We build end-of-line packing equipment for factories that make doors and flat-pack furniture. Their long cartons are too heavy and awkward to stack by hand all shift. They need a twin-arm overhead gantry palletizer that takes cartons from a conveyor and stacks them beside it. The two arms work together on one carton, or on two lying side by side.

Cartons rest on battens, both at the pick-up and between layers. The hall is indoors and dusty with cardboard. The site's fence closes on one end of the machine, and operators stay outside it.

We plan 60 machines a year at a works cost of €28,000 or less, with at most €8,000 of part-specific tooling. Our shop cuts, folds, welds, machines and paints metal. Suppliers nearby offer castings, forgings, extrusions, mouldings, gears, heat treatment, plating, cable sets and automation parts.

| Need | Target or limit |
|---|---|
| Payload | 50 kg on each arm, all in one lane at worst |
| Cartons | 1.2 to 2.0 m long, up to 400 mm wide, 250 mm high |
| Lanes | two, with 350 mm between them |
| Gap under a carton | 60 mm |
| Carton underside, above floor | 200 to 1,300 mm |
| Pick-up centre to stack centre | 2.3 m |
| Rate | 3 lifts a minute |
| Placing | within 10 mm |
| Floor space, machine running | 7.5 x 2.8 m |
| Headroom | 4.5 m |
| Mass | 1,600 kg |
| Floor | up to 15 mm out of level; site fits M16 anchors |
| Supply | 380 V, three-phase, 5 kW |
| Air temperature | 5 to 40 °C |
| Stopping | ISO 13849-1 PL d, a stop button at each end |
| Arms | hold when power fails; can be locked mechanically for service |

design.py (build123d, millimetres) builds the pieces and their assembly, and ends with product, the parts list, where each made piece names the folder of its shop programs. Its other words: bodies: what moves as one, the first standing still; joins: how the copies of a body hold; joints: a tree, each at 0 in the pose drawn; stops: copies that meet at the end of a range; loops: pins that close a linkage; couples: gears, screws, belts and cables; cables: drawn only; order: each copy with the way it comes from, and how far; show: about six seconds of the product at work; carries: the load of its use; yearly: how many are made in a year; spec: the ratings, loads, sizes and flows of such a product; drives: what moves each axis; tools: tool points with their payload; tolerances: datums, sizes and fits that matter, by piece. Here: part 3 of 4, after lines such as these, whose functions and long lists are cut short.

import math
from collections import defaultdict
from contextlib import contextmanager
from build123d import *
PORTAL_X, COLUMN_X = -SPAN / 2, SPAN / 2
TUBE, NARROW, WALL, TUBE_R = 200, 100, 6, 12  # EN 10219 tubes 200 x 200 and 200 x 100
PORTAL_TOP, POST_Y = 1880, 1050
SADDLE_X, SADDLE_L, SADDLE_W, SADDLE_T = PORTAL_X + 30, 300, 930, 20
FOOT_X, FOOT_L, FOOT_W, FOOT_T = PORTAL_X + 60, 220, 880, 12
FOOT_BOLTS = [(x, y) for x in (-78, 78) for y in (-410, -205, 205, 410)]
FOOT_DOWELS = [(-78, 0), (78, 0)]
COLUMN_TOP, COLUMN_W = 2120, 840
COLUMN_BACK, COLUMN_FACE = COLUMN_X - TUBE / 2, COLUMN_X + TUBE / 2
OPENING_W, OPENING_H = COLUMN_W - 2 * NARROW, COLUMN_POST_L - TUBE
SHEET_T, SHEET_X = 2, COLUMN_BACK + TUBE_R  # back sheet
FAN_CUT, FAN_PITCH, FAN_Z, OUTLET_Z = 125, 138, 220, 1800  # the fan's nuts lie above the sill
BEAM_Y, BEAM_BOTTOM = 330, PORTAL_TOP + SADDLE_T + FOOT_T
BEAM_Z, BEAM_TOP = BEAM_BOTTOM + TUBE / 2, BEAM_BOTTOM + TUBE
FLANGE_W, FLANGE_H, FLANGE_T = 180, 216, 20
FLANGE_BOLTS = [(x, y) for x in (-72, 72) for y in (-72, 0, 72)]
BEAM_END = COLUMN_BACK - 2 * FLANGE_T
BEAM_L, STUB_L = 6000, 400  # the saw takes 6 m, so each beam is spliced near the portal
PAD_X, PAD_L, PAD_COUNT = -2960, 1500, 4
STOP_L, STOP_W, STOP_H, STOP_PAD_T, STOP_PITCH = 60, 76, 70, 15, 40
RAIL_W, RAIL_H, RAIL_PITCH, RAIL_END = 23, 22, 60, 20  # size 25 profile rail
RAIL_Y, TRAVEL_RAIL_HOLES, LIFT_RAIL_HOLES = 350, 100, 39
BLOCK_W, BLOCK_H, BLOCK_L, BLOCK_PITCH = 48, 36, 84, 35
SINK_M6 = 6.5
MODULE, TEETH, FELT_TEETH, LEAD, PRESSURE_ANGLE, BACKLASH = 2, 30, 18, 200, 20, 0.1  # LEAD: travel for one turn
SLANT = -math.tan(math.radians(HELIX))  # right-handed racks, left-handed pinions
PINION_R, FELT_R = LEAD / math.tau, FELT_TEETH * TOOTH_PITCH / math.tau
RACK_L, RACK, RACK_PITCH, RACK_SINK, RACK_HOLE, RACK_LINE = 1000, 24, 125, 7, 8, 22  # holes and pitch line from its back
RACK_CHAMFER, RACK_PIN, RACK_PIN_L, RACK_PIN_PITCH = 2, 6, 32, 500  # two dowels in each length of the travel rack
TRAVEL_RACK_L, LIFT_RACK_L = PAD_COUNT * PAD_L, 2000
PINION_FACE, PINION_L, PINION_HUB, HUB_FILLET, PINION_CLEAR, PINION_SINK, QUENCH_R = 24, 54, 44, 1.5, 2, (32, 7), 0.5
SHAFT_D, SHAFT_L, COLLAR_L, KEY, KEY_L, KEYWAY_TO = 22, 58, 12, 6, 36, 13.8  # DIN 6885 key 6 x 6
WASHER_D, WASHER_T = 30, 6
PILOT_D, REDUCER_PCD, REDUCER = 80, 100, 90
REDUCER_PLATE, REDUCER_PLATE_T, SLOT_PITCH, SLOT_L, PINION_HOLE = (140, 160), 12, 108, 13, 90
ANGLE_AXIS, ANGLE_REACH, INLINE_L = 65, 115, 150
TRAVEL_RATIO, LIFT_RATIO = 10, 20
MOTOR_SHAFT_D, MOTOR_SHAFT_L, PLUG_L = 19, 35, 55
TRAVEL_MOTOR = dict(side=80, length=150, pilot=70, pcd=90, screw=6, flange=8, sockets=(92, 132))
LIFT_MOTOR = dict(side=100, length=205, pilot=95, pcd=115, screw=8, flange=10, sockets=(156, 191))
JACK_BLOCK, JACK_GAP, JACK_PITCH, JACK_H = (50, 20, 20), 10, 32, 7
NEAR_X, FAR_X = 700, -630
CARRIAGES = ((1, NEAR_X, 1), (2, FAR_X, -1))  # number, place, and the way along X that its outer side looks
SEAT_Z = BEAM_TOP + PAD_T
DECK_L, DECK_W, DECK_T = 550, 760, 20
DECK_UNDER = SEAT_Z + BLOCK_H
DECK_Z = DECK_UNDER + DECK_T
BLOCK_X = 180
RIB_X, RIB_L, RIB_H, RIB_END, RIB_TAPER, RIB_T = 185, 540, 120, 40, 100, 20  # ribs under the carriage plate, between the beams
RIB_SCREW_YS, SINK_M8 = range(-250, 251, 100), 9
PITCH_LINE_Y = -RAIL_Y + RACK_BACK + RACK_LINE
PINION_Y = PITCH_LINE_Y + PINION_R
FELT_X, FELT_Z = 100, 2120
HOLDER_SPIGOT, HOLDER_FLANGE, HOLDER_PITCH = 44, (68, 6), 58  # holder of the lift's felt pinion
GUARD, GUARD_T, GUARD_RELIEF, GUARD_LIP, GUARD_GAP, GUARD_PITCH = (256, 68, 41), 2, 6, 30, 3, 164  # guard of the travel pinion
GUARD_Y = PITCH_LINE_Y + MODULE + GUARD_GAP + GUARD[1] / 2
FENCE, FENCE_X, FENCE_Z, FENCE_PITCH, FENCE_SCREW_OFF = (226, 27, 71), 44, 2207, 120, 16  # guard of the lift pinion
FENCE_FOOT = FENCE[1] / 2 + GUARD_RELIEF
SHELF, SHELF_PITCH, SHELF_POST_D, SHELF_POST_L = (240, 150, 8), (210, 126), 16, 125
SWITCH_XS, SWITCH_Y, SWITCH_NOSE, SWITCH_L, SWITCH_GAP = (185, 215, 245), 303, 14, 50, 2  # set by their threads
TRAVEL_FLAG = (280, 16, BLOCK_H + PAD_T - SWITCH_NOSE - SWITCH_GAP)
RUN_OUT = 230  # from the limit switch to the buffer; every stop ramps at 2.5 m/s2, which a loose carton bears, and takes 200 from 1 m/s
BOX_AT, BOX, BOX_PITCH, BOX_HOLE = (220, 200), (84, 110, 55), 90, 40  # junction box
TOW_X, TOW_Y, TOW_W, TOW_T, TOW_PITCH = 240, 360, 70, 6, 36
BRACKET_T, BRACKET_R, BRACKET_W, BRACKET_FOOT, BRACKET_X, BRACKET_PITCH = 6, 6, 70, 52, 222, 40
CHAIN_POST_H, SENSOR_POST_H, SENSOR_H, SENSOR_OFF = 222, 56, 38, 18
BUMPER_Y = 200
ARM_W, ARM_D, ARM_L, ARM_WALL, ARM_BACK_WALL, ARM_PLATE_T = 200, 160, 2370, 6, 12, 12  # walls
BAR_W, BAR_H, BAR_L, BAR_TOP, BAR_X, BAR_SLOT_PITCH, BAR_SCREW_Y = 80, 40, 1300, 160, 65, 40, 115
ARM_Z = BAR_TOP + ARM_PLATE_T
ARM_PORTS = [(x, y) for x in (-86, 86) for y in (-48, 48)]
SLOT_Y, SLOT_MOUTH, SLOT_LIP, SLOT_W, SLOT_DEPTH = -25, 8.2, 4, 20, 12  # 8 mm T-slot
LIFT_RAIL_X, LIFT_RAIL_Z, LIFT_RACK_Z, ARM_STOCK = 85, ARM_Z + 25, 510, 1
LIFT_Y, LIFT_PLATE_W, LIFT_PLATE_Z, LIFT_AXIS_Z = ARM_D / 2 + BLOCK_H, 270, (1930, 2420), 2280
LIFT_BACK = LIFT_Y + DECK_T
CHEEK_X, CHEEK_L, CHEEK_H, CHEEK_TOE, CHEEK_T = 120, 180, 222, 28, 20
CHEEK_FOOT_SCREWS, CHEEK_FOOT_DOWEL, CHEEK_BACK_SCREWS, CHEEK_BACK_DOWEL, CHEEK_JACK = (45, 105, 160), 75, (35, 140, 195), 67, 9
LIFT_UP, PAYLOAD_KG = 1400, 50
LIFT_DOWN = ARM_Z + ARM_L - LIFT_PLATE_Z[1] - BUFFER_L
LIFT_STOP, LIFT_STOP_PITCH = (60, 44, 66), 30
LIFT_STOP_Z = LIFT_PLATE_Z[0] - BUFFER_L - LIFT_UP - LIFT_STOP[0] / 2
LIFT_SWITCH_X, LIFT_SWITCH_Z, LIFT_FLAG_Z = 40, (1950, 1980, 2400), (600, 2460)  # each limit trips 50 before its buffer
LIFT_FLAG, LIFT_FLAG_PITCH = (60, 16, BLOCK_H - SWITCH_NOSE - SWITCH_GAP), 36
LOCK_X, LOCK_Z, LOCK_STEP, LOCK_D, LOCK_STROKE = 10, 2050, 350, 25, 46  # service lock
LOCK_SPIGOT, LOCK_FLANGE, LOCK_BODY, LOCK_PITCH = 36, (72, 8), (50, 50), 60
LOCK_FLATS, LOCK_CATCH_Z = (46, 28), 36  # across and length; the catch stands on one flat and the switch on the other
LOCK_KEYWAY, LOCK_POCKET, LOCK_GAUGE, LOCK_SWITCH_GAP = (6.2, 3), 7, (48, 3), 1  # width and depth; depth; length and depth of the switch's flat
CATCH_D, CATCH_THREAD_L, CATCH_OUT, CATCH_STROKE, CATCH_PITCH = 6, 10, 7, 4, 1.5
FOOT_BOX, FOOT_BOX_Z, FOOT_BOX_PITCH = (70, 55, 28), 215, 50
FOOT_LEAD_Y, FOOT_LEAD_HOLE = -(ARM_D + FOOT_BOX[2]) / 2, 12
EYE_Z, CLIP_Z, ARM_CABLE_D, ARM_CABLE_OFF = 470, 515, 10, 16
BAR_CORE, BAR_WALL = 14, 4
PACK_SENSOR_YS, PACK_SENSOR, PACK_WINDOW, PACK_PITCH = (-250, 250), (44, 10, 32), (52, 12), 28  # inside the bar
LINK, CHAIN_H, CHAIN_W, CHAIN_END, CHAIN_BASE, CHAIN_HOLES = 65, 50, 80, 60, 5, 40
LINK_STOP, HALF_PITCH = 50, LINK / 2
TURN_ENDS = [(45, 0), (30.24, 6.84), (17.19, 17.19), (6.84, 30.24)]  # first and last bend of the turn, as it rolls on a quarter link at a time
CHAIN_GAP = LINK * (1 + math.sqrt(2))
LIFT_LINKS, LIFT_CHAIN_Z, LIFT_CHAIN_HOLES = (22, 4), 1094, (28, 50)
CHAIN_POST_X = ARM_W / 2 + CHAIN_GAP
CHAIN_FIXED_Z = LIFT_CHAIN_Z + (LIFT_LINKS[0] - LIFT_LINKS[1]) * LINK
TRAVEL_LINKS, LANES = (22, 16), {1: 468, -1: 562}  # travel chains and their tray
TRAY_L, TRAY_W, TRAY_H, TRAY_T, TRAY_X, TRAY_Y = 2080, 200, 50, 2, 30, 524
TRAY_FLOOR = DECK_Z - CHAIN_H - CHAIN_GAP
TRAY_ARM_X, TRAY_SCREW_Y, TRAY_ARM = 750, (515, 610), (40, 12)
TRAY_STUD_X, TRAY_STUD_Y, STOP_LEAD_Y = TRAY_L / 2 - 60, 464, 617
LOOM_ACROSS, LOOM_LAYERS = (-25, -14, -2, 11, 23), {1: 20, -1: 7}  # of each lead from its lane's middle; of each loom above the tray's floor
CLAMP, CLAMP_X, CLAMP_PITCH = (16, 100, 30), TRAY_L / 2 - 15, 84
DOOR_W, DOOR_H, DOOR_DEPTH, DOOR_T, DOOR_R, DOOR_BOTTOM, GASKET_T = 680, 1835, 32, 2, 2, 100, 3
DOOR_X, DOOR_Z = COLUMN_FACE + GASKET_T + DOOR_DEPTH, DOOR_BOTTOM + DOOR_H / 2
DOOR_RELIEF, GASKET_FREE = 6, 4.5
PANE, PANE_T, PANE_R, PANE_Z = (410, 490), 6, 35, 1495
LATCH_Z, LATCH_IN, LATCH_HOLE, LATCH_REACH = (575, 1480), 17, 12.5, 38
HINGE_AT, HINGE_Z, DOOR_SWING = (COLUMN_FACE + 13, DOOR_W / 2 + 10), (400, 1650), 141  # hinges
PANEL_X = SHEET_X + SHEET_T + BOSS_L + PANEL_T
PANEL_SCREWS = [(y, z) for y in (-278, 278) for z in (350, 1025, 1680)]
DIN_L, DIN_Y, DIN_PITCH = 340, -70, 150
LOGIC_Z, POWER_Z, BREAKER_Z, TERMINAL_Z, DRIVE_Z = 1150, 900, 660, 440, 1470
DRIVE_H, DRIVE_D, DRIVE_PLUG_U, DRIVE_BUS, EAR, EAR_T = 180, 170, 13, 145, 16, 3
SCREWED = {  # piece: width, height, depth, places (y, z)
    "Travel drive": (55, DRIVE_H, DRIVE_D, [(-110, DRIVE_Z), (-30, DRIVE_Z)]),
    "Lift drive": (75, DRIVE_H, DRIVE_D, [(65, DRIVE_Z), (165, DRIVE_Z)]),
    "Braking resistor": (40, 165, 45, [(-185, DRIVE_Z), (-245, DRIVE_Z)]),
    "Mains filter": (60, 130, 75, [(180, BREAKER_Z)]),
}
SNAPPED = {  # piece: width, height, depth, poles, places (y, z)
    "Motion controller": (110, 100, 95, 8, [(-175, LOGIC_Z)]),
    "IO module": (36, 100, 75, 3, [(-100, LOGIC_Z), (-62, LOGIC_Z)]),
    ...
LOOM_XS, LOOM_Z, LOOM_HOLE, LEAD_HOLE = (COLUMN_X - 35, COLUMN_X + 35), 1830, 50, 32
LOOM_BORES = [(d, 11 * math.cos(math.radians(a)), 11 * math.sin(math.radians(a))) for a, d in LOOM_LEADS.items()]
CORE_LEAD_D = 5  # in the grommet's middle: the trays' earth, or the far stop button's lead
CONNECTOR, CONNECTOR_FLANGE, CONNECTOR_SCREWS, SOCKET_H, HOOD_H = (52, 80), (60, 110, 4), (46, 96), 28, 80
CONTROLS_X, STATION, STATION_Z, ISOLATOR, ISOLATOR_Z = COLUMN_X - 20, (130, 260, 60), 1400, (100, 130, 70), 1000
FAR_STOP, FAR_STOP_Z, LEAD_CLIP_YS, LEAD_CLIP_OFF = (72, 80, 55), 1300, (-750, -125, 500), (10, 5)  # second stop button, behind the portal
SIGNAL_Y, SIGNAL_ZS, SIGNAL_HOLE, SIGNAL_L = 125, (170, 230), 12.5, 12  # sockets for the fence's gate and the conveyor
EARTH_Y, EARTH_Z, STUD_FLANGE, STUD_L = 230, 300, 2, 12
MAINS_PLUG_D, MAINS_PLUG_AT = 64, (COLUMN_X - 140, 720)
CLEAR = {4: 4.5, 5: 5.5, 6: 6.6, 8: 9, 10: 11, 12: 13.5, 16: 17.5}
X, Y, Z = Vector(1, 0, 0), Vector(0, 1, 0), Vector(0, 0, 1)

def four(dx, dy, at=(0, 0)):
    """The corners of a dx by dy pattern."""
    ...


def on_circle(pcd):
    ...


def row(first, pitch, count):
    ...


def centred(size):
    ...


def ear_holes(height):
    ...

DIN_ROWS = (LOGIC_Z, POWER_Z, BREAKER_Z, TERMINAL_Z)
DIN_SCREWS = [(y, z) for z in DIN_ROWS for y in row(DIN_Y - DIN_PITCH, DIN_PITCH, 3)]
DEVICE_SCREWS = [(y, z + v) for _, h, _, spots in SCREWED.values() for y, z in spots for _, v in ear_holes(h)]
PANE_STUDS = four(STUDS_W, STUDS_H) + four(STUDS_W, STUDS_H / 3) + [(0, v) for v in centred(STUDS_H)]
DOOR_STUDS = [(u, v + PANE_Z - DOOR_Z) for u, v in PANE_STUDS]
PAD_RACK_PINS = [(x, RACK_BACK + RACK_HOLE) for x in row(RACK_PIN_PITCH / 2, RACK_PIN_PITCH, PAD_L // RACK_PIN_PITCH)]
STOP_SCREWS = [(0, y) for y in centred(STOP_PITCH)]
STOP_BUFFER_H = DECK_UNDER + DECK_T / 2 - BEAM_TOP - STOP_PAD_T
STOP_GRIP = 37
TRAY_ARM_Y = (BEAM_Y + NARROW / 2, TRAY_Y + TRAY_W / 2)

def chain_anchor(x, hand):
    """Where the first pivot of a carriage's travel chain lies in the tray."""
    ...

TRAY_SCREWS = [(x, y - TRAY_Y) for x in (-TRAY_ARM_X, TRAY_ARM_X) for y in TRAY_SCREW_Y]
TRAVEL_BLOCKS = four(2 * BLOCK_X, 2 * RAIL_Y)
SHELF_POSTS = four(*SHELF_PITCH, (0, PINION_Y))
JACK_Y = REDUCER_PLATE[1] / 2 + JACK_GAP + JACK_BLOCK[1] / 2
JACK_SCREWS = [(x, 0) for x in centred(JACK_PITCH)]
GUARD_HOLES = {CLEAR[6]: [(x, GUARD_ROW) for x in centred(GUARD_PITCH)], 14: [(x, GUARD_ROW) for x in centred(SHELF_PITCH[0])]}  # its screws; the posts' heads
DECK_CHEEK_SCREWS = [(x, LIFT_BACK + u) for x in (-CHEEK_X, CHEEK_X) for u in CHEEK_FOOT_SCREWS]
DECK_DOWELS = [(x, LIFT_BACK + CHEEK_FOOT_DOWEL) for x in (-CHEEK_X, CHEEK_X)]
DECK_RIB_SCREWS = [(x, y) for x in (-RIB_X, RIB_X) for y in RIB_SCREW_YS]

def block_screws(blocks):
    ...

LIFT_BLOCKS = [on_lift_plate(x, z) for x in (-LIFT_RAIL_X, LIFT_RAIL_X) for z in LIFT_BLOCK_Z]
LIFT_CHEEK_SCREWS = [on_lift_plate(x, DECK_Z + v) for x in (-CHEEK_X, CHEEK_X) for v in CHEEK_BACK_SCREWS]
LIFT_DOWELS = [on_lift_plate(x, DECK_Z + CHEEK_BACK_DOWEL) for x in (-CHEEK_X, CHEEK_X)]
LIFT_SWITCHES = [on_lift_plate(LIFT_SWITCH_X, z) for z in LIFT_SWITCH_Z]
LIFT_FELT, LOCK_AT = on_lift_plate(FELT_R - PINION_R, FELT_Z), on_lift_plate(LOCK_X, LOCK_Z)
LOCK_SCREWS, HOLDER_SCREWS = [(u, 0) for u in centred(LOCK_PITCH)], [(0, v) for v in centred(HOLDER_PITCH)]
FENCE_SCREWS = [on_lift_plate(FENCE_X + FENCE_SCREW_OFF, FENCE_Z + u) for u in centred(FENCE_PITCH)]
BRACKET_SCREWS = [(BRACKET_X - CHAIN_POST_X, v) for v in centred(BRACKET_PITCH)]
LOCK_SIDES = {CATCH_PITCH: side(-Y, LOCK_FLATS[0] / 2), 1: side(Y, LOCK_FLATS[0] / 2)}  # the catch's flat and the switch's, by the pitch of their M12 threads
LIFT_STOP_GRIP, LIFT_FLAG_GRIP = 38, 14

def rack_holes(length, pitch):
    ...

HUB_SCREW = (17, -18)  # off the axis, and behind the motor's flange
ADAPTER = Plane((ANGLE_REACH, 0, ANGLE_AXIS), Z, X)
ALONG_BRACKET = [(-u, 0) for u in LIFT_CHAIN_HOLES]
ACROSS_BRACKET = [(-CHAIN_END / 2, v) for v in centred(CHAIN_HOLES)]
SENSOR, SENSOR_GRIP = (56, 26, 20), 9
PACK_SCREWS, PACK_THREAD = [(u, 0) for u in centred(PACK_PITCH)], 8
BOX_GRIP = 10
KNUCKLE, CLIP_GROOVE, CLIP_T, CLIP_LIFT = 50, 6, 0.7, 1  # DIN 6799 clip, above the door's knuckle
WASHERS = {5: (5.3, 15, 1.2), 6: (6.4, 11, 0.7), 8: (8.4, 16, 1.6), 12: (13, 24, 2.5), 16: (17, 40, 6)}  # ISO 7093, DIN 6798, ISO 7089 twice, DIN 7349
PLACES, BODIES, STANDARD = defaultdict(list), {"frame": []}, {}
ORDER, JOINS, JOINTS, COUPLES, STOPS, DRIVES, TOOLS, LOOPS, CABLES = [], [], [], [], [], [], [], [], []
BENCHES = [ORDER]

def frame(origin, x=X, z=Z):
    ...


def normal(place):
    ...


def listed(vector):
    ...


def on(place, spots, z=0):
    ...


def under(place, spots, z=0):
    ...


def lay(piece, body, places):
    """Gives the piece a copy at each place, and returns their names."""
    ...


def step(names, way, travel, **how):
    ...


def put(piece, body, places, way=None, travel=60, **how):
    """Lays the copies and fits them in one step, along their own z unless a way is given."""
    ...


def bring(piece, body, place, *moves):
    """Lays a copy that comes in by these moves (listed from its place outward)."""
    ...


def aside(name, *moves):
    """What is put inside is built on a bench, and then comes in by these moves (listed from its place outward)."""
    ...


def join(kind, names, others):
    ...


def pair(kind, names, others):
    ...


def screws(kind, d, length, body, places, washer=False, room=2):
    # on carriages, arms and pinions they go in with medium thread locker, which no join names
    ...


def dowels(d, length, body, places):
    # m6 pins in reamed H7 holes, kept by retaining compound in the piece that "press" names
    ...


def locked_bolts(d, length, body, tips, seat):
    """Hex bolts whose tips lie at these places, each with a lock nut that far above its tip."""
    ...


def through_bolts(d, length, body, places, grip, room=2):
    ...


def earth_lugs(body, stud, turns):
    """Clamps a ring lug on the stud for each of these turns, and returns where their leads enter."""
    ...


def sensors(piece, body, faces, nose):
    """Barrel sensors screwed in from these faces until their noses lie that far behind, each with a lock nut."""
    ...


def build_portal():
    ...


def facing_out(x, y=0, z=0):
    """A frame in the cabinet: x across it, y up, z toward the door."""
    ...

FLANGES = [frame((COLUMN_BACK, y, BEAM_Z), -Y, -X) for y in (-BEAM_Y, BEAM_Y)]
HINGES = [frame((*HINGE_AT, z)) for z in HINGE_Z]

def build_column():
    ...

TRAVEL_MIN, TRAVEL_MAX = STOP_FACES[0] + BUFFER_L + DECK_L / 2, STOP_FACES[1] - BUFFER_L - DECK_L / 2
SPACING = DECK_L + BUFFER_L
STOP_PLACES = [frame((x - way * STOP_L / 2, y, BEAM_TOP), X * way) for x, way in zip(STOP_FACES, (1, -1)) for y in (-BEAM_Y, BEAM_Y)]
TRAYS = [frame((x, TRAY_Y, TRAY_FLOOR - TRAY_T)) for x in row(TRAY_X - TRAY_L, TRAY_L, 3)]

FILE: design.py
def build_beams():
    foot_place = frame((FOOT_X, 0, BEAM_BOTTOM - FOOT_T))
    with aside("beams", Z * 400):
        foot = put("Beam foot", "frame", foot_place)
        ends = [place * Pos(0, 0, 2 * FLANGE_T) for place in FLANGES]
        stubs = put("Beam stub", "frame", [end * Pos(0, 0, BEAM_L) for end in ends], Z)
        join("weld", stubs, foot)
        tubes = put("Beam tube", "frame", ends, Z, 250)
        pair("weld", tubes, stubs)  # butt weld, ground flush
        pair("weld", put("Beam cap", "frame", [end * Pos(0, 0, BEAM_L + STUB_L) for end in ends]), stubs)
        flanges = put("Beam flange", "frame", [place * Pos(0, 0, FLANGE_T) for place in FLANGES], X)
        pair("weld", flanges, tubes)
        for x in row(PAD_X, PAD_L, PAD_COUNT):  # stitch welded from the middle outward
            pair("weld", put("Drive pad", "frame", frame((x, -RAIL_Y, SEAT_Z))) + put("Rail pad", "frame", frame((x + PAD_L, RAIL_Y, SEAT_Z), -X)), tubes)
        pair("weld", put("Stop pad", "frame", STOP_PLACES), stubs + tubes)
        beyond = SWITCH_XS[1] - RUN_OUT + TRAVEL_FLAG[0] / 2
        flags = [frame((x + way * beyond, SWITCH_Y, BEAM_TOP)) for x, way in ((TRAVEL_MIN, -1), (TRAVEL_MAX, 1))]
        join("weld", put("Travel flag", "frame", flags), tubes[1:])
        arms = [frame((tray.position.X + x, TRAY_ARM_Y[0], TRAY_FLOOR - TRAY_T), Y) for tray in TRAYS for x in (-TRAY_ARM_X, TRAY_ARM_X)]
        join("weld", put("Tray arm", "frame", arms, Y), tubes[1:])
        # the ledges overhang the joint faces, so they are welded on last, at the trial erection, once the frame is machined
        pair("weld", put("Beam ledge", "frame", [frame((BEAM_END, y, COLUMN_TOP)) for y in (-BEAM_Y, BEAM_Y)]), flanges)
    put("Heavy washer", "frame", on(foot_place, FOOT_BOLTS, FOOT_T), travel=20)
    screws("Hex bolt", 16, 35, "frame", on(foot_place, FOOT_BOLTS, FOOT_T + WASHERS[16][2]))
    screws("Cap screw", 12, 40, "frame", [spot for place in FLANGES for spot in on(place, FLANGE_BOLTS, 2 * FLANGE_T)], washer=True)
    join("press", dowels(12, 32, "frame", on(foot_place, FOOT_DOWELS, -SADDLE_T)), ["Saddle-1"])  # reamed through both at the trial erection
    fit_rails("Travel rail", "frame", [frame((PAD_X + RAIL_PITCH / 2 - RAIL_END, y, SEAT_Z)) for y in (-RAIL_Y, RAIL_Y)], TRAVEL_RAIL_HOLES, 20)
    pins = fit_rack("Travel rack", "frame", frame((PAD_X, PITCH_LINE_Y, SEAT_Z)), TRAVEL_RACK_L, RACK_PIN_PITCH)
    pair("press", pins, [f"Drive pad-{k + 1}" for k in range(PAD_COUNT) for _ in PAD_RACK_PINS])
    lugs = []
    for k, tray in enumerate(TRAYS):
        ends = (-1, 1) if k else (1,)  # an earth lead goes from tray to tray, and on to the column
        studs = under(tray, [(way * TRAY_STUD_X, TRAY_STUD_Y - TRAY_Y) for way in ends])
        with aside(f"tray {k + 1}", Z * 60):
            sheet = put("Tray", "frame", tray)
            join("weld", put("Earth stud", "frame", studs), sheet)
        screws("Button screw", 6, 12, "frame", on(tray, TRAY_SCREWS, TRAY_T))
        for stud, way in zip(studs, ends):
            lugs += earth_lugs("frame", stud, [90 - 90 * way])
    clamp = TRAYS[-1] * Pos(CLAMP_X, LANES[-1] - TRAY_Y, TRAY_T)
    put("Lead clamp", "frame", clamp)
    through_bolts(6, 40, "frame", on(clamp, [(0, v) for v in centred(CLAMP_PITCH)], CLAMP[2]), CLAMP[2] + TRAY_T)
    return lugs


def fit_rails(piece, body, places, count, screw):
    put(piece, body, places)
    screws("Cap screw", 6, screw, body, [spot for place in places for spot in on(place, [(x, 0) for x in row(RAIL_END, RAIL_PITCH, count)], RAIL_H - 9)])


def fit_rack(piece, body, start, length, pin_pitch):
    """Racks come with hard teeth on a soft back, and a 5.7 pilot for each dowel. Each length is screwed down against its shoulder;
    then rack and seat are drilled through the pilots and reamed H7 in one pass."""
    put(piece, body, start, Plane(start).y_dir, 30)
    screws("Cap screw", 6, 25, body, on(start, rack_holes(length, RACK_PITCH), RACK - RACK_SINK))
    return dowels(RACK_PIN, RACK_PIN_L, body, on(start, rack_holes(length, pin_pitch), RACK - RACK_PIN_L))


def fit_end_stops():
    tops = [place * Pos(0, 0, STOP_PAD_T) for place in STOP_PLACES]
    put("End stop", "frame", tops, travel=100)
    screws("Cap screw", 12, 50, "frame", [spot for top in tops for spot in on(top, STOP_SCREWS, STOP_GRIP)])
    return [put("Buffer", "frame", top * frame((STOP_L / 2, 0, STOP_BUFFER_H), Y, X), travel=16)[0] for top in tops]


def in_mesh(along, radius):
    """The turn that puts a tooth into the rack's gap, for a wheel that far along its rack."""
    return Rot(0, 0, -90 + math.degrees((SLANT * (PINION_CLEAR - RACK / 2) - along) / radius) % 360)


def fit_drive(axis, carriage, seat, along, hand, rack, sense):
    """Reducer, pinion and motor on their slotted plate, and the felt pinion's lubricator. seat: under the pinion on the rack's
    seat, x along the rack and y away from it. sense: -1 where the pinion travels, 1 where the rack does."""
    lift = sense > 0
    kind, motor, ratio = ("Lift", LIFT_MOTOR, LIFT_RATIO) if lift else ("Travel", TRAVEL_MOTOR, TRAVEL_RATIO)
    pinion_body, rotor_body, felt_body = (f"{axis} {part}" for part in ("pinion", "rotor", "felt"))
    deck = seat * Pos(0, 0, BLOCK_H + DECK_T)
    face = deck * Pos(0, 0, REDUCER_PLATE_T)
    case = face * Rot(0, 0, 90 * hand if lift else 90 - 90 * hand)
    flange_face = case * (Pos(0, 0, INLINE_L) if lift else ADAPTER.location)
    turned = face * in_mesh(along, PINION_R)
    pinion_place = turned * Pos(0, 0, -COLLAR_L - PINION_L)
    away, out = Plane(seat).y_dir, normal(seat)
    with aside(f"{axis} drive", away * 6, out * 200):
        housing = lay(f"{kind} reducer", carriage, case)
        output, hub = lay(f"{kind} reducer output", pinion_body, turned), lay(f"{kind} reducer input", rotor_body, flange_face)
        step(housing + output + hub, out, 60)
        put("Reducer plate", carriage, deck, -out, 80)
        screws("Cap screw", 6, 16, carriage, under(deck, on_circle(REDUCER_PCD), SINK_M6))
        put("Key", pinion_body, turned, Plane(turned).x_dir, 20)
        pinion = put("Pinion", pinion_body, pinion_place, -out, 70)
        washer = under(pinion_place, [(0, 0)], PINION_SINK[1])
        put("End washer", pinion_body, washer, travel=20)
        screws("Countersunk screw", 8, 25, pinion_body, [washer[0] * Pos(0, 0, WASHER_T)])
        stator, rotor = lay(f"{kind} motor", carriage, flange_face), lay(f"{kind} rotor", rotor_body, flange_face)
        step(stator + rotor, normal(flange_face), 50)
        put("Hub screw", rotor_body, flange_face * frame((6, *HUB_SCREW), Y, X), travel=70)
        join("clamp", hub, rotor)
        screws("Cap screw", motor["screw"], 25 if lift else 20, carriage, on(flange_face, on_circle(motor["pcd"]), motor["flange"]))
    screws("Cap screw", 8, 30, carriage, on(face, four(SLOT_PITCH, SLOT_PITCH)), washer=True)
    plugs = [flange_face * frame((motor["side"] / 2 + 4, 0, z), Y, X) for z in motor["sockets"]]
    for piece, place in zip(("Power plug", "Encoder plug"), plugs):
        put(piece, carriage, place, travel=20)

    felt_along = FELT_Z - LIFT_AXIS_Z if lift else -hand * FELT_X
    felt_seat = seat * Pos(felt_along, FELT_R - PINION_R, PINION_CLEAR)
    felt = FELTS[axis]
    port = felt_seat * Pos(0, 0, BLOCK_H + DECK_T - PINION_CLEAR + lift * HOLDER_FLANGE[1])
    bring("Lubricator", carriage, port, out * 20, *((X * -80, Z * -300) if lift else (Z * 150,)))

    for name, body, place in ((pinion_body, pinion_body, seat), (rotor_body, rotor_body, flange_face), (felt_body, felt_body, felt_seat)):
        JOINTS.append({"name": name, "type": "hinge", "on": carriage, "moves": body, "at": listed(place.position), "axis": listed(normal(place))})
    COUPLES.extend([
        {"follows": pinion_body, "drive": axis, "ratio": sense * 360 / LEAD, "between": [pinion[0], rack]},
        {"follows": rotor_body, "drive": pinion_body, "ratio": ratio, "between": hub + output, "unit": True},
        {"follows": felt_body, "drive": axis, "ratio": sense * math.degrees(1 / FELT_R), "between": [felt, rack]}])
    torque, efficiency = (4.8, 0.94) if lift else (2.4, 0.95)  # N m at 3000 rpm
    rated = round(torque * ratio * efficiency / PINION_R * 1000, -1)
    DRIVES.append({"joint": axis, "by": stator + rotor, "rated": rated, "peak": rated * (2.5 if lift else 3), "speed": 3000 / 60 / ratio * LEAD, "brake": lift})
    return [(place * Pos(0, 0, PLUG_L - 4)).position for place in plugs]


FELTS, LATCHES = {}, []


def fit_felt(axis, carriage, seat, along):
    """seat: under the felt pinion on the rack's seat."""
    place = seat * Pos(0, 0, PINION_CLEAR)
    FELTS[axis], = lay("Felt pinion", f"{axis} felt", place * in_mesh(along, FELT_R))
    step(lay("Felt axle", carriage, place) + [FELTS[axis]], -normal(seat), 12)

def build_carriage(n, x, hand):
    body, deck, lift_plate = f"carriage {n}", frame((x, 0, DECK_UNDER)), frame((x, LIFT_Y, LIFT_AXIS_Z), Z, Y)
    put("Guide block", body, on(deck, TRAVEL_BLOCKS, -BLOCK_H), -X, x + BLOCK_X + BLOCK_L - PAD_X)
    with aside(body, Y * 6, Z * 500):
        put("Carriage plate", body, deck)
        put("Deck rib", body, [frame((x + u + RIB_T / 2, 0, DECK_UNDER), Y, -X) for u in (-RIB_X, RIB_X)], -Z)
        screws("Cap screw", 8, 25, body, on(deck, DECK_RIB_SCREWS, DECK_T - SINK_M8))
        with aside(f"lift head {n}", Z * 300):
            put("Lift plate", body, lift_plate)
            cheeks = put("Cheek", body, [frame((x + u - CHEEK_T / 2, LIFT_BACK, DECK_Z), Y, X) for u in (-CHEEK_X, CHEEK_X)], Y)
            screws("Cap screw", 8, 35, body, under(lift_plate, LIFT_CHEEK_SCREWS))
            pair("press", dowels(8, 32, body, under(lift_plate, LIFT_DOWELS, 32)), cheeks)
            put("Guide block", body, on(lift_plate, LIFT_BLOCKS, -BLOCK_H), -Y)
            screws("Cap screw", 6, 20, body, on(lift_plate, block_screws(LIFT_BLOCKS), DECK_T - SINK_M6))
            put("Lift guard", body, frame((x + FENCE_X, LIFT_Y - FENCE_FOOT, FENCE_Z), Z, -X), -Y)
            screws("Button screw", 6, 12, body, under(lift_plate, FENCE_SCREWS, -GUARD_T))
        screws("Cap screw", 8, 35, body, under(deck, DECK_CHEEK_SCREWS))
        pair("press", dowels(8, 32, body, under(deck, DECK_DOWELS, 32)), cheeks)
        put("Shelf post", body, on(deck, SHELF_POSTS, DECK_T))
        screws("Button screw", 6, 30, body, under(deck, SHELF_POSTS))
        fit_felt(f"travel {n}", body, frame((x - hand * FELT_X, PITCH_LINE_Y + FELT_R, SEAT_Z)), x - hand * FELT_X - PAD_X)
        holder = lift_plate * Pos(*LIFT_FELT, DECK_T)
        with aside(f"lift felt {n}", Y * 70):
            put("Felt holder", body, holder)
            fit_felt(f"lift {n}", body, lift_plate * Pos(*LIFT_FELT, -BLOCK_H), FELT_Z - LIFT_RACK_Z)
        screws("Cap screw", 5, 16, body, on(holder, HOLDER_SCREWS, HOLDER_FLANGE[1]))
        fit_service_lock(n, body, lift_plate * Pos(*LOCK_AT, DECK_T))
        sensors("Limit switch", body, on(lift_plate, LIFT_SWITCHES, DECK_T), DECK_T + SWITCH_NOSE)
        sensors("Limit switch", body, on(deck, [(hand * u, SWITCH_Y) for u in SWITCH_XS], DECK_T), DECK_T + SWITCH_NOSE)
        low, high = (put("Buffer", body, frame((x, LIFT_Y + DECK_T / 2, z), X, way), travel=16)[0] for z, way in zip(LIFT_PLATE_Z, (-Z, Z)))
        bumper, = put("Buffer", body, frame((x - hand * DECK_L / 2, hand * BUMPER_Y, DECK_UNDER + DECK_T / 2), Y, -X * hand), travel=16)
    screws("Cap screw", 6, 20, body, on(deck, block_screws(TRAVEL_BLOCKS), DECK_T - SINK_M6))
    STOPS.extend([{"joint": f"lift {n}", "at": -LIFT_DOWN, "between": [f"Arm cap-{n}", high]},
                  {"joint": f"lift {n}", "at": LIFT_UP, "between": [f"Lift stop-{n}", low]}])
    return bumper


def fit_service_lock(n, carriage, place):
    lock, catch = f"lock {n}", f"catch {n}"
    seat, lookout = (place * flat.location * Pos(0, LOCK_CATCH_Z) for flat in LOCK_SIDES.values())
    with aside(f"service lock {n}", Y * 60):
        put("Lock bush", carriage, place)
        pin, = put("Lock pin", lock, place, travel=90)
        plunger = lay("Catch body", carriage, seat) + lay("Catch pin", catch, seat)
        step(plunger, normal(seat), 20)
        sensors("Lock switch", carriage, [lookout], (LOCK_FLATS[0] - LOCK_D) / 2 - LOCK_SWITCH_GAP)
    screws("Cap screw", 5, 20, carriage, on(place, LOCK_SCREWS, LOCK_FLANGE[1]))
    JOINTS.extend([
        {"name": catch, "type": "slide", "on": carriage, "moves": catch, "at": listed(seat.position), "axis": listed(normal(seat)),
         "range": [0, CATCH_STROKE]},
        {"name": lock, "type": "slide", "on": carriage, "moves": lock, "at": listed(place.position), "axis": listed(-Y),
         "range": [0, LOCK_STROKE], "after": {catch: CATCH_STROKE}, "holds_by": [plunger[1], pin]}])
    STOPS.extend({"joint": catch, "at": at, "between": plunger} for at in (0, CATCH_STROKE))
    STOPS.extend({"joint": lock, "at": at, "between": [pin, plunger[1]]} for at in (0, LOCK_STROKE))


def build_arm(n, x, hand):
    body, back = f"arm {n}", frame((x, ARM_D / 2, 0), Z, Y)
    outer, inner = (frame((x + way * ARM_W / 2, SLOT_Y, 0), Z, X * way) for way in (hand, -hand))
    with aside(body, Z * (LIFT_PLATE_Z[1] + 100)):
        profile = put("Arm profile", body, frame((x, 0, ARM_Z)))
        fit_rails("Lift rail", body, on(back, [(LIFT_RAIL_Z, u) for u in (-LIFT_RAIL_X, LIFT_RAIL_X)]), LIFT_RAIL_HOLES, 25)
        join("press", fit_rack("Lift rack", body, back * Pos(LIFT_RACK_Z, -PINION_R), LIFT_RACK_L, pin_pitch=LIFT_RACK_L), profile)
        chain_spots = [(LIFT_CHAIN_Z + u, v) for u, v in ALONG_BRACKET]
        put("Slot nut M6", body, on(outer, chain_spots + [(CLIP_Z, 0)]) + on(inner, [(EYE_Z, 0)]), -Z, LIFT_CHAIN_Z)
        clip, eye = outer * Pos(CLIP_Z, 0), inner * Pos(EYE_Z, 0) * Rot(0, 0, 90 * hand)
        put("Cable clip", body, clip)
        screws("Button screw", 6, 16, body, [clip * Pos(0, 0, 5)])
        cap = frame((x, 0, ARM_Z + ARM_L))
        put("Arm cap", body, cap)
        screws("Countersunk screw", 10, 30, body, on(cap, ARM_PORTS, ARM_PLATE_T))
        put("Light barrier", body, eye)
        screws("Cap screw", 6, 20, body, [eye * Pos(0, 0, SENSOR_GRIP)])
    flags = on(back, [(z, LIFT_SWITCH_X) for z in LIFT_FLAG_Z])
    put("Lift flag", body, flags)
    screws("Cap screw", 5, 25, body, [spot for flag in flags for spot in on(flag, [(u, 0) for u in centred(LIFT_FLAG_PITCH)], LIFT_FLAG_GRIP)])
    stop = back * Pos(LIFT_STOP_Z, 0)
    put("Lift stop", body, stop)
    screws("Cap screw", 10, 50, body, on(stop, [(u, 0) for u in centred(LIFT_STOP_PITCH)], LIFT_STOP_GRIP))
    foot = frame((x, 0, ARM_Z), -X * hand, -Z)
    put("Foot plate", body, foot, travel=30)
    screws("Countersunk screw", 10, 30, body, on(foot, ARM_PORTS, ARM_PLATE_T))
    bar_x = x - hand * BAR_X
    nuts = [frame((bar_x + u, y, BAR_TOP), Y) for u, y in four(BAR_SLOT_PITCH, 2 * BAR_SCREW_Y)]
    eyes = [frame((bar_x, y, BAR_TOP - BAR_H + BAR_WALL), Y) for y in PACK_SENSOR_YS]
    with aside(f"bar {n}", -Z * 40):
        bar, = put("Foot bar", body, frame((bar_x, -BAR_L / 2, BAR_TOP - BAR_H / 2), X, Y), Z)
        put("Slot nut M8", body, nuts, Y, BAR_L)
        put("Pack sensor", body, eyes)
        screws("Countersunk screw", 4, 10, body, [spot for eye in eyes for spot in under(eye, PACK_SCREWS, -BAR_WALL)])
    screws("Cap screw", 8, 25, body, [nut * Pos(0, 0, ARM_PLATE_T) for nut in nuts], washer=True)
    join("snap", put("Foot bush", body, frame((bar_x, FOOT_LEAD_Y, ARM_Z)), travel=25), [bar])
    box = frame((x, -ARM_D / 2, FOOT_BOX_Z), X, -Y)
    put("Foot box", body, box)
    screws("Cap screw", 4, 35, body, on(box, [(u, 0) for u in centred(FOOT_BOX_PITCH)], FOOT_BOX[2]))
    TOOLS.append({"on": bar, "at": [bar_x, -BAR_L / 3, BAR_TOP], "payload_kg": PAYLOAD_KG})


def bends(links, roll=0):
    """The bend at each pivot of a chain whose far end has moved out by that many half pitches."""
    first, last = TURN_ENDS[roll % 4]
    turn = dict(enumerate([first] + [(180 - first - last) / 3] * 3 + [last], links[0] + roll // 4))
    return [turn.get(k, 0) for k in range(sum(links) + 3)]


def cycle_path(poses):
    """The axes go half a chain pitch a step."""
    path = [(0, 0, 0)]
    for target in poses:
        while path[-1] != target:
            path.append(tuple(a + (b > a) - (b < a) for a, b in zip(path[-1], target)))
    return path


CYCLE = cycle_path([(-4, 4, 0), (-4, 4, 8), (12, 20, 24), (20, 28, 16), (24, 24, 16), (24, 24, 24), (0, 0, 0)])
MOVES = [{f"travel {n}": pose[n - 1] * HALF_PITCH for n in (1, 2)} | {f"lift {n}": pose[2] * HALF_PITCH for n in (1, 2)} for pose in CYCLE]


def fit_chain(name, links, rolls, start, first_body, last_body):
    """start: the first pivot, x along the first run
    and z toward the second."""
    shapes = [bends(links, roll) for roll in rolls]
    rolling = [k for k in range(len(shapes[0])) if any(shape[k] for shape in shapes)]
    for move, shape in zip(MOVES, shapes):
        move.update({f"{name} pin {k}": round(shape[k] - shapes[0][k], 3) for k in rolling})
    place, body, axis, names, CHAINS[name] = start, first_body, listed(-Plane(start).y_dir), [], []
    for k, bend in enumerate(shapes[0]):
        place = place * Rot(0, -bend, 0)
        if k == 0 or rolling[0] - 1 <= k <= rolling[-1] + 1:
            PINS.append({"name": f"{name} pin {k}", "type": "hinge", "on": body, "moves": f"{name} link {k + 1}", "at": listed(place.position),
                         "axis": axis, "range": [-bend, LINK_STOP - bend], "limp": True})
            body = PINS[-1]["moves"]
        names += lay("Outer chain link" if k % 2 else "Inner chain link", body, place)
        CHAINS[name].append((body, place))
        place = place * Pos(LINK, 0)
    LOOPS.append({"between": [body, last_body], "at": listed(place.position), "axis": axis})
    for every_other in (names[::2], names[1::2]):
        BENCHES[-1].append({"put": every_other, "in_place": "opened"})


CHAINS, PINS = {}, []


def fit_chains(n, x, hand):
    carriage, arm, floor = f"carriage {n}", f"arm {n}", CHAIN_BASE - CHAIN_H / 2
    start = frame((x + hand * (ARM_W + CHAIN_H) / 2, SLOT_Y, LIFT_CHAIN_Z), Z, X * hand)
    for body, place, length in ((arm, start, 16), (carriage, start * Pos(CHAIN_FIXED_Z - LIFT_CHAIN_Z, 0, CHAIN_GAP), 12)):
        put("Chain bracket", body, place)
        screws("Button screw", 6, length, body, on(place, ALONG_BRACKET, floor))
    fit_chain(f"lift chain {n}", LIFT_LINKS, [-pose[2] for pose in CYCLE], start, arm, carriage)

    start = frame((chain_anchor(x, hand), LANES[hand], TRAY_FLOOR + CHAIN_H / 2), X * hand)
    put("Chain bracket", "frame", start)
    through_bolts(6, 16, "frame", on(start, ACROSS_BRACKET, floor), CHAIN_BASE + TRAY_T)
    tow = frame((x + hand * TOW_X, 0, DECK_Z))
    put("Tow plate", carriage, tow)
    screws("Cap screw", 6, 20, carriage, on(tow, [(u, TOW_Y) for u in centred(TOW_PITCH)], TOW_T))
    put("Chain bracket", carriage, tow * frame((hand * CHAIN_END / 2, LANES[hand], -CHAIN_H / 2), X * hand, -Z), travel=40)
    through_bolts(6, 20, carriage, on(tow, [(0, LANES[hand] + v) for v in centred(CHAIN_HOLES)], TOW_T), TOW_T + CHAIN_BASE)
    fit_chain(f"travel chain {n}", TRAVEL_LINKS, [hand * pose[n - 1] for pose in CYCLE], start, "frame", carriage)


def finish_carriage(n, x, hand):
    body, deck = f"carriage {n}", frame((x, 0, DECK_Z))
    travel_plugs = fit_drive(f"travel {n}", body, frame((x, PINION_Y, SEAT_Z)), x - PAD_X, hand, "Travel rack-1", -1)
    block = deck * Pos(0, PINION_Y + JACK_Y)
    put("Jack block", body, block)
    screws("Cap screw", 6, 35, body, on(block, JACK_SCREWS, JACK_BLOCK[2]))
    locked_bolts(6, 40, body, [frame((x, PINION_Y + REDUCER_PLATE[1] / 2, DECK_Z + JACK_H), X, Y)], JACK_GAP + JACK_BLOCK[1])
    guard = frame((x, GUARD_Y, DECK_UNDER - GUARD[2]))
    bring("Pinion guard", body, guard, Z * -4, Y * 20, Z * -300)
    screws("Button screw", 6, 12, body, under(guard, GUARD_HOLES[CLEAR[6]], GUARD[2] - GUARD_T), room=300)
    shelf = deck * Pos(0, PINION_Y, SHELF_POST_L)
    put("Shelf", body, shelf)
    screws("Button screw", 6, 20, body, on(shelf, four(*SHELF_PITCH), SHELF[2]))
    lift_plugs = fit_drive(f"lift {n}", body, frame((x, ARM_D / 2, LIFT_AXIS_Z), Z, Y), LIFT_AXIS_Z - LIFT_RACK_Z, hand, f"Lift rack-{n}", 1)
    locked_bolts(6, 60, body, [frame((x + REDUCER_PLATE[1] / 2, LIFT_BACK + CHEEK_JACK, LIFT_AXIS_Z), Y, X)], CHEEK_X + CHEEK_T / 2 - REDUCER_PLATE[1] / 2)

    box = deck * Pos(hand * BOX_AT[0], BOX_AT[1])
    put("Junction box", body, box)
    screws("Cap screw", 4, 20, body, on(box, [(0, v) for v in centred(BOX_PITCH)], BOX_GRIP))
    post, lookout = (frame((x + way * CHAIN_POST_X, SLOT_Y, DECK_Z), X * way) for way in (hand, -hand))
    for piece, place in (("Chain post", post), ("Sensor bracket", lookout)):
        put(piece, body, place)
        screws("Cap screw", 6, 16, body, on(place, BRACKET_SCREWS, BRACKET_T))
    if hand > 0:
        sensors("Spacing sensor", body, [lookout * frame((-BRACKET_T, SENSOR_OFF, SENSOR_H), Y, -X)], 15)
    fit_chains(n, x, hand)
    return travel_plugs, lift_plugs


def build_cabinet():
    outside = frame((SHEET_X, 0, 0), -Y, -X)
    for piece, z in (("Filter fan", FAN_Z), ("Outlet filter", OUTLET_Z)):
        put(piece, "frame", outside * Pos(0, z), travel=80)
        through_bolts(4, 12, "frame", on(outside, four(FAN_PITCH, FAN_PITCH, (0, z)), 5), 5 + SHEET_T, room=250)
    sockets = [facing_out(SHEET_X, SIGNAL_Y, z) for z in SIGNAL_ZS]
    put("Signal socket", "frame", sockets, -X, 80)
    put("Thin nut M12", "frame", [socket * Pos(0, 0, SHEET_T) for socket in sockets], travel=20)
    join("snap", put("Loom grommet", "frame", [frame((x, OPENING_W / 2, LOOM_Z), X, -Y) for x in LOOM_XS], travel=20), ["Rear post-1"])
    connectors = [frame((x, COLUMN_W / 2, LOOM_Z), -X, Y) for x in LOOM_XS]
    put("Loom socket", "frame", connectors)
    screws("Button screw", 4, 10, "frame", [spot for place in connectors for spot in on(place, four(*CONNECTOR_SCREWS), CONNECTOR_FLANGE[2])])
    put("Loom plug", "frame", connectors, travel=30)
    for piece, z in (("Station grommet", STATION_Z), ("Supply grommet", ISOLATOR_Z)):
        join("snap", put(piece, "frame", frame((CONTROLS_X, OPENING_W / 2, z), X, -Y), travel=20), ["Rear post-1"])
    for piece, size, z in (("Operator station", STATION, STATION_Z), ("Isolator", ISOLATOR, ISOLATOR_Z)):
        place = frame((CONTROLS_X, COLUMN_W / 2, z), -X, Y)
        put(piece, "frame", place)
        screws("Button screw", 4, 10, "frame", on(place, ear_holes(size[1]), EAR_T))
    lugs = earth_lugs("frame", facing_out(SHEET_X + SHEET_T, EARTH_Y, EARTH_Z), (180, -90))
    panel = facing_out(PANEL_X)
    with aside("backplate", X * 300):
        put("Backplate", "frame", panel)
        rails = dict(zip(DIN_ROWS, put("DIN rail", "frame", on(panel, [(DIN_Y, z) for z in DIN_ROWS]))))
        screws("Button screw", 4, 6, "frame", on(panel, DIN_SCREWS, 1))
        for piece, (*_, spots) in SCREWED.items():
            put(piece, "frame", on(panel, spots))
        screws("Button screw", 4, 8, "frame", on(panel, DEVICE_SCREWS, EAR_T))
        for piece, (*_, spots) in SNAPPED.items():
            join("snap", put(piece, "frame", on(panel, spots)), [rails[spots[0][1]]])
    screws("Cap screw", 8, 12, "frame", on(panel, PANEL_SCREWS))
    join("glue", put("Door gasket", "frame", facing_out(COLUMN_FACE, 0, DOOR_Z)), ["Front post-1", "Rear post-1"])

    inside = frame((DOOR_X, 0, DOOR_Z), -Y, -X)
    with aside("door", Z * (KNUCKLE + 6), X * 100):
        door = put("Door", "door", inside)
        join("weld", put("Door corner", "door", on(inside, four(DOOR_W - DOOR_RELIEF, DOOR_H - DOOR_RELIEF))), door)
        join("weld", put("Hinge socket", "door", HINGES, Y), door)
        stud = inside * Pos(-EARTH_Y, EARTH_Z - DOOR_Z, DOOR_T)
        join("weld", put("Earth stud", "door", stud), door)
        join("press", put("Window stud", "door", on(inside, DOOR_STUDS), X, 30), door)  # self-clinching, painted with the door
        lugs += earth_lugs("door", stud, [-90])
        pane = inside * Pos(0, PANE_Z - DOOR_Z, DOOR_T)
        put("Window", "door", pane)
        put("Window washer", "door", on(pane, PANE_STUDS, PANE_T), travel=20)
        STANDARD["Lock nut M5"] = "ISO10511 M5"
        put("Lock nut M5", "door", on(pane, PANE_STUDS, PANE_T + WASHERS[5][2]), travel=20)
        for n, z in enumerate(LATCH_Z, 1):
            name, place = f"latch {n}", frame((DOOR_X - LATCH_IN, -DOOR_W / 2, z), -X, Y)
            step(lay("Latch body", "door", place) + lay("Latch spindle", name, place), -Y, 40)
            put("Thin nut M12", "door", place * Pos(0, 0, DOOR_T), travel=40)
            hook, = put("Latch hook", name, place, travel=20)
            LATCHES.append({"name": name, "type": "hinge", "on": "door", "moves": name, "at": listed(place.position), "axis": [0, 1, 0],
                            "range": [0, 90], "holds_by": "hand"})  # shut, the gasket's push holds the hook on its keeper
            STOPS.extend([{"joint": name, "at": 0, "between": [hook, f"Dowel 8x20-{n}"]}, {"joint": name, "at": 90, "between": [hook, *door]}])
    STANDARD["Hinge clip"] = f"DIN6799 {CLIP_GROOVE}"
    put("Hinge clip", "frame", [hinge * Pos(0, 0, KNUCKLE + CLIP_LIFT) * Rot(0, 0, -90) for hinge in HINGES], Y, 30)  # so a locked door can't be lifted off
    JOINTS.extend([{"name": "door", "type": "hinge", "on": "frame", "moves": "door", "at": [*HINGE_AT, DOOR_Z], "axis": [0, 0, 1],
                    "range": [0, DOOR_SWING], "after": {"latch 1": 90, "latch 2": 90}}, *LATCHES])
    STOPS.append({"joint": "door", "at": DOOR_SWING, "between": [*door, "Column gusset-2"]})
    put("Mains plug", "frame", frame((*MAINS_PLUG_AT, MAINS_PLUG_D / 2), X, Y), Z)
    return lugs


FAR_STOP_PLACE = frame((PORTAL_X - TUBE / 2, -POST_Y, FAR_STOP_Z), -Y, -X)
LEAD_CLIPS = [frame((PORTAL_X - TUBE / 2, y, PORTAL_TOP - TUBE / 2), -Y, -X) for y in LEAD_CLIP_YS]


def fit_far_stop():
    put("Stop button", "frame", FAR_STOP_PLACE)
    screws("Button screw", 4, 10, "frame", on(FAR_STOP_PLACE, ear_holes(FAR_STOP[1]), EAR_T))
    put("Lead clip", "frame", LEAD_CLIPS)
    screws("Button screw", 4, 8, "frame", [clip * Pos(0, 0, 1.5) for clip in LEAD_CLIPS])


build_portal()
build_column()
TRAY_LUGS = build_beams()
BUMPERS = [build_carriage(*carriage) for carriage in CARRIAGES]
END_BUFFERS = fit_end_stops()
for carriage_of in CARRIAGES:
    build_arm(*carriage_of)
PLUGS = [finish_carriage(*carriage) for carriage in CARRIAGES]
LUGS = build_cabinet()
fit_far_stop()

TRAVEL_1 = [TRAVEL_MIN + SPACING - NEAR_X, TRAVEL_MAX - NEAR_X]
TRAVEL_2 = [TRAVEL_MIN - FAR_X, TRAVEL_MAX - SPACING - FAR_X]
AXES = [
    {"name": "travel 1", "type": "slide", "on": "frame", "moves": "carriage 1", "at": [NEAR_X, 0, SEAT_Z], "axis": [1, 0, 0], "range": TRAVEL_1, "after": {"travel 2": TRAVEL_2[0]}},
    {"name": "travel 2", "type": "slide", "on": "frame", "moves": "carriage 2", "at": [FAR_X, 0, SEAT_Z], "axis": [1, 0, 0], "range": TRAVEL_2, "after": {"travel 1": TRAVEL_1[1]}},
    *({"name": f"lift {n}", "type": "slide", "on": f"carriage {n}", "moves": f"arm {n}", "at": [x, ARM_D / 2, DECK_Z], "axis": [0, 0, 1], "range": [-LIFT_DOWN, LIFT_UP]}
      for n, x, _ in CARRIAGES)]
STOPS += [{"joint": "travel 1", "at": TRAVEL_1[0], "between": [BUMPERS[0], "Carriage plate-2"]},
          {"joint": "travel 1", "at": TRAVEL_1[1], "between": ["Carriage plate-1", END_BUFFERS[2]]},
          {"joint": "travel 2", "at": TRAVEL_2[0], "between": ["Carriage plate-2", END_BUFFERS[0]]},
          {"joint": "travel 2", "at": TRAVEL_2[1], "between": [BUMPERS[1], "Carriage plate-1"]}]


# ================================================================ wiring except on the arms
def run(d, body, corners):
    """A cable's way on one body; every corner is rounded to more than three diameters."""
    corners = [Vector(point) for point in corners]
    ways = [(b - a).normalized() for a, b in zip(corners, corners[1:])]
    through = [(corners[0], ways[0])]
    for at, before, after in zip(corners[1:], ways, ways[1:]):
        cut = 3.3 * d * math.tan(math.radians(before.get_angle(after)) / 2)
        through += [(at - before * cut, before), (at + after * cut, after)] if cut > 1 else [(at, after)]
    return [[body, listed(at), listed(way)] for at, way in [*through, (corners[-1], ways[-1])]]


def cable(d, first, last=None, chain=(), finish="black rubber"):
    """first, last: (body, corners); chain: its way between them."""
    CABLES.append({"d": d, "finish": finish, "through": [*run(d, *first), *chain, *(run(d, *last) if last else [])]})


def in_chain(name, across=0, way=1):
    """Through the middle of every link."""
    return [[body, listed((place * Pos(LINK / 2, 0)).position + Y * across), listed(Plane(place).x_dir * way)] for body, place in CHAINS[name][::way]]


def terminal(piece, n, way, u=0, depth=35):
    """A point on the top (way 1) or bottom (-1) of a device in the cabinet."""
    _, h, *_, spots = {**SCREWED, **SNAPPED}[piece]
    y, z = spots[n - 1]
    return Vector(PANEL_X + depth, y + u, z + way * h / 2)

def wire_carriage(n, x, hand, travel_plugs, lift_plugs):
    carriage, arm = f"carriage {n}", f"arm {n}"

    def at(u, y, z):
        return Vector(x + hand * u, y, z)

    box_x, box_y, box_top = *BOX_AT, DECK_Z + BOX[2]
    rise, upper, lower, supply = TOW_X - 80, DECK_Z - CHAIN_H / 2, TRAY_FLOOR + CHAIN_H / 2, LANES[-1]

    def to_travel_motor(y, d, u, plug):
        low, high = DECK_Z + d / 2 + 1, plug.Z + 38
        return [at(u, y, box_top), at(u, 350, box_top), at(u, 270, low), at(u, 110, low), at(u + 35, 50, low), at(u + 35, -170, low),
                (plug.X, -180, high), (plug.X, plug.Y, high), plug]

    def to_lift_motor(plug):
        return [at(rise, plug.Y, plug.Z), plug]

    # for each bore of the grommet: where its lead starts in the cabinet, and its way on the carriage
    looms = [(("Travel drive", DRIVE_PLUG_U), lambda y, d: to_travel_motor(y, d, 147, travel_plugs[1])),
             (("Travel drive", -DRIVE_PLUG_U), lambda y, d: to_travel_motor(y, d, 162, travel_plugs[0])),
             (None, lambda y, d: [at(rise, y, box_top - 9), at(200, 350, box_top - 9), at(200, box_y + BOX[1] / 2, box_top - 9)]),
             (("Lift drive", -DRIVE_PLUG_U), lambda y, d: to_lift_motor(lift_plugs[0])),
             (("Lift drive", DRIVE_PLUG_U), lambda y, d: to_lift_motor(lift_plugs[1]))]
    anchor, layer = chain_anchor(x, hand), TRAY_FLOOR + LOOM_LAYERS[hand]
    for k, ((d, bore_x, bore_z), across, (source, onward)) in enumerate(zip(LOOM_BORES, LOOM_ACROSS, looms)):
        loom_x, loom_z, y = LOOM_XS[hand > 0] + bore_x, LOOM_Z + bore_z, LANES[hand] + across
        if source:
            start = terminal(source[0], n, 1, source[1], loom_x - PANEL_X)
            cabinet = [start, (loom_x, start.Y, loom_z)]
        else:
            start, lane, riser = terminal("IO module", n, 1), LOGIC_Z + 121 - 12 * n, 215 + 15 * n
            cabinet = [start, (start.X, start.Y, lane), (start.X, riser, lane), (loom_x, riser, DRIVE_Z + 150), (loom_x, riser, loom_z)]
        cable(d, ("frame", [*cabinet, (loom_x, COLUMN_W / 2, loom_z)]))
        tray = [(loom_x, COLUMN_W / 2 + HOOD_H, loom_z), (loom_x, supply + across, loom_z), (loom_x, supply + across, layer)]
        if hand > 0:
            tray += [(anchor - 300 + 15 * k, supply + across, layer), (anchor - 300 + 15 * k, y, layer)]
        tray += [(anchor - hand * 160, y, layer), (anchor - hand * 80, y, lower), (anchor - hand * CHAIN_END / 2, y, lower)]
        cable(d, ("frame", tray), (carriage, [at(TOW_X, y, upper), at(rise, y, upper), *onward(y, d)]), in_chain(f"travel chain {n}", across))

    tail = SWITCH_L - SWITCH_NOSE - DECK_T
    for u in SWITCH_XS:
        cable(4, (carriage, [at(u, SWITCH_Y, DECK_Z + tail), at(u, SWITCH_Y, DECK_Z + 33), at(u, box_y + BOX[1] / 2, DECK_Z + 33)]))
    for z, y, end in zip(LIFT_SWITCH_Z, (box_y + 8, box_y - 8, box_y + 15), (DECK_Z, DECK_Z, box_top)):
        cable(4, (carriage, [(x + LIFT_SWITCH_X, LIFT_BACK + tail, z), (x + LIFT_SWITCH_X, y, z), at(box_x - 10, y, z), at(box_x - 10, y, end)]))
    lock, below = Vector(x + LOCK_X + LOCK_D / 2 + LOCK_SWITCH_GAP + SWITCH_L, LIFT_BACK + LOCK_CATCH_Z, LOCK_Z), sum(LIFT_SWITCH_Z[:2]) / 2
    cable(4, (carriage, [lock, lock + X * 22, (lock.X + 22, box_y, LOCK_Z), (lock.X + 22, box_y, below), at(box_x - 10, box_y, below), at(box_x - 10, box_y, DECK_Z)]))
    if hand > 0:
        high, low, y = DECK_Z + SENSOR_H, DECK_Z + 3, SLOT_Y - SENSOR_OFF
        cable(4, (carriage, [at(BRACKET_T - CHAIN_POST_X - 15 + SWITCH_L, y, high), at(-195, y, high), at(-195, 40, low), at(-195, 335, low),
                             at(140, 335, low), at(150, 280, high), at(150, box_y + 25, high), at(box_x - BOX[0] / 2, box_y + 25, high)]))

    face, inner, outer, front = ARM_W / 2, (ARM_W + CHAIN_H) / 2, CHAIN_POST_X + CHAIN_H / 2 + 2, FOOT_LEAD_Y
    cable(ARM_CABLE_D, (carriage, [at(box_x + 8, box_y, DECK_Z), at(box_x + 8, box_y, DECK_Z - 90), at(outer, SLOT_Y, DECK_Z - 90), at(outer, SLOT_Y, CHAIN_FIXED_Z - 20)]),
          (arm, [at(inner, SLOT_Y, LIFT_CHAIN_Z - 20), at(inner, SLOT_Y, LIFT_CHAIN_Z - 80), at(face + ARM_CABLE_OFF, SLOT_Y, LIFT_CHAIN_Z - 180), at(face + ARM_CABLE_OFF, SLOT_Y, 290),
                 at(face + ARM_CABLE_OFF, front - 2, 200), at(FOOT_BOX[0] / 2, front - 2, 200)]), in_chain(f"lift chain {n}", way=-1))
    cable(4, (arm, [at(-face - 10, SLOT_Y, EYE_Z - SENSOR[1] / 2), at(-face - 10, SLOT_Y, EYE_Z - 40), at(-face - 4, SLOT_Y, EYE_Z - 80), at(-face - 4, SLOT_Y, 250),
                    at(-face - 4, front, 228), at(-FOOT_BOX[0] / 2, front, 228)]))
    core = BAR_TOP - BAR_H / 2 - 6
    for way, y, z in zip((-1, 1), PACK_SENSOR_YS, (198, 210)):
        u = -BAR_X - way * 2.5
        cable(4, (arm, [at(u, y - way * PACK_SENSOR[0] / 2, core), at(u, front, core), at(u, front, z), at(-FOOT_BOX[0] / 2, front, z)]))


def wire_beams():
    """The trays' earth and the far stop button; each comes out of the top of a loom's plug."""
    stop, bond = (Vector(x, COLUMN_W / 2 + HOOD_H - 25, LOOM_Z + CONNECTOR[1] / 2) for x in LOOM_XS)
    *jumpers, last = TRAY_LUGS
    for a, b in zip(jumpers[::2], jumpers[1::2]):
        cable(4, ("frame", [a, b]), finish="green rubber")
    cable(CORE_LEAD_D, ("frame", [bond, bond + Z * 55, (last.X + 100, last.Y, bond.Z + 55), last + X * 45, last]), finish="green rubber")
    rise, layer, (across, off) = COLUMN_BACK + 15, TRAY_FLOOR + LOOM_LAYERS[-1], LEAD_CLIP_OFF
    clips, button = LEAD_CLIPS[0].position - Vector(off, 0, across), FAR_STOP_PLACE.position + Vector(-off, 28, FAR_STOP[1] / 2)
    cable(CORE_LEAD_D, ("frame", [stop, stop + Z * 30, (rise, stop.Y, stop.Z + 30), (rise, STOP_LEAD_Y, stop.Z + 30), (rise, STOP_LEAD_Y, layer),
                                  (clips.X, STOP_LEAD_Y, layer), (clips.X, STOP_LEAD_Y, clips.Z), (clips.X, button.Y, clips.Z), button]))
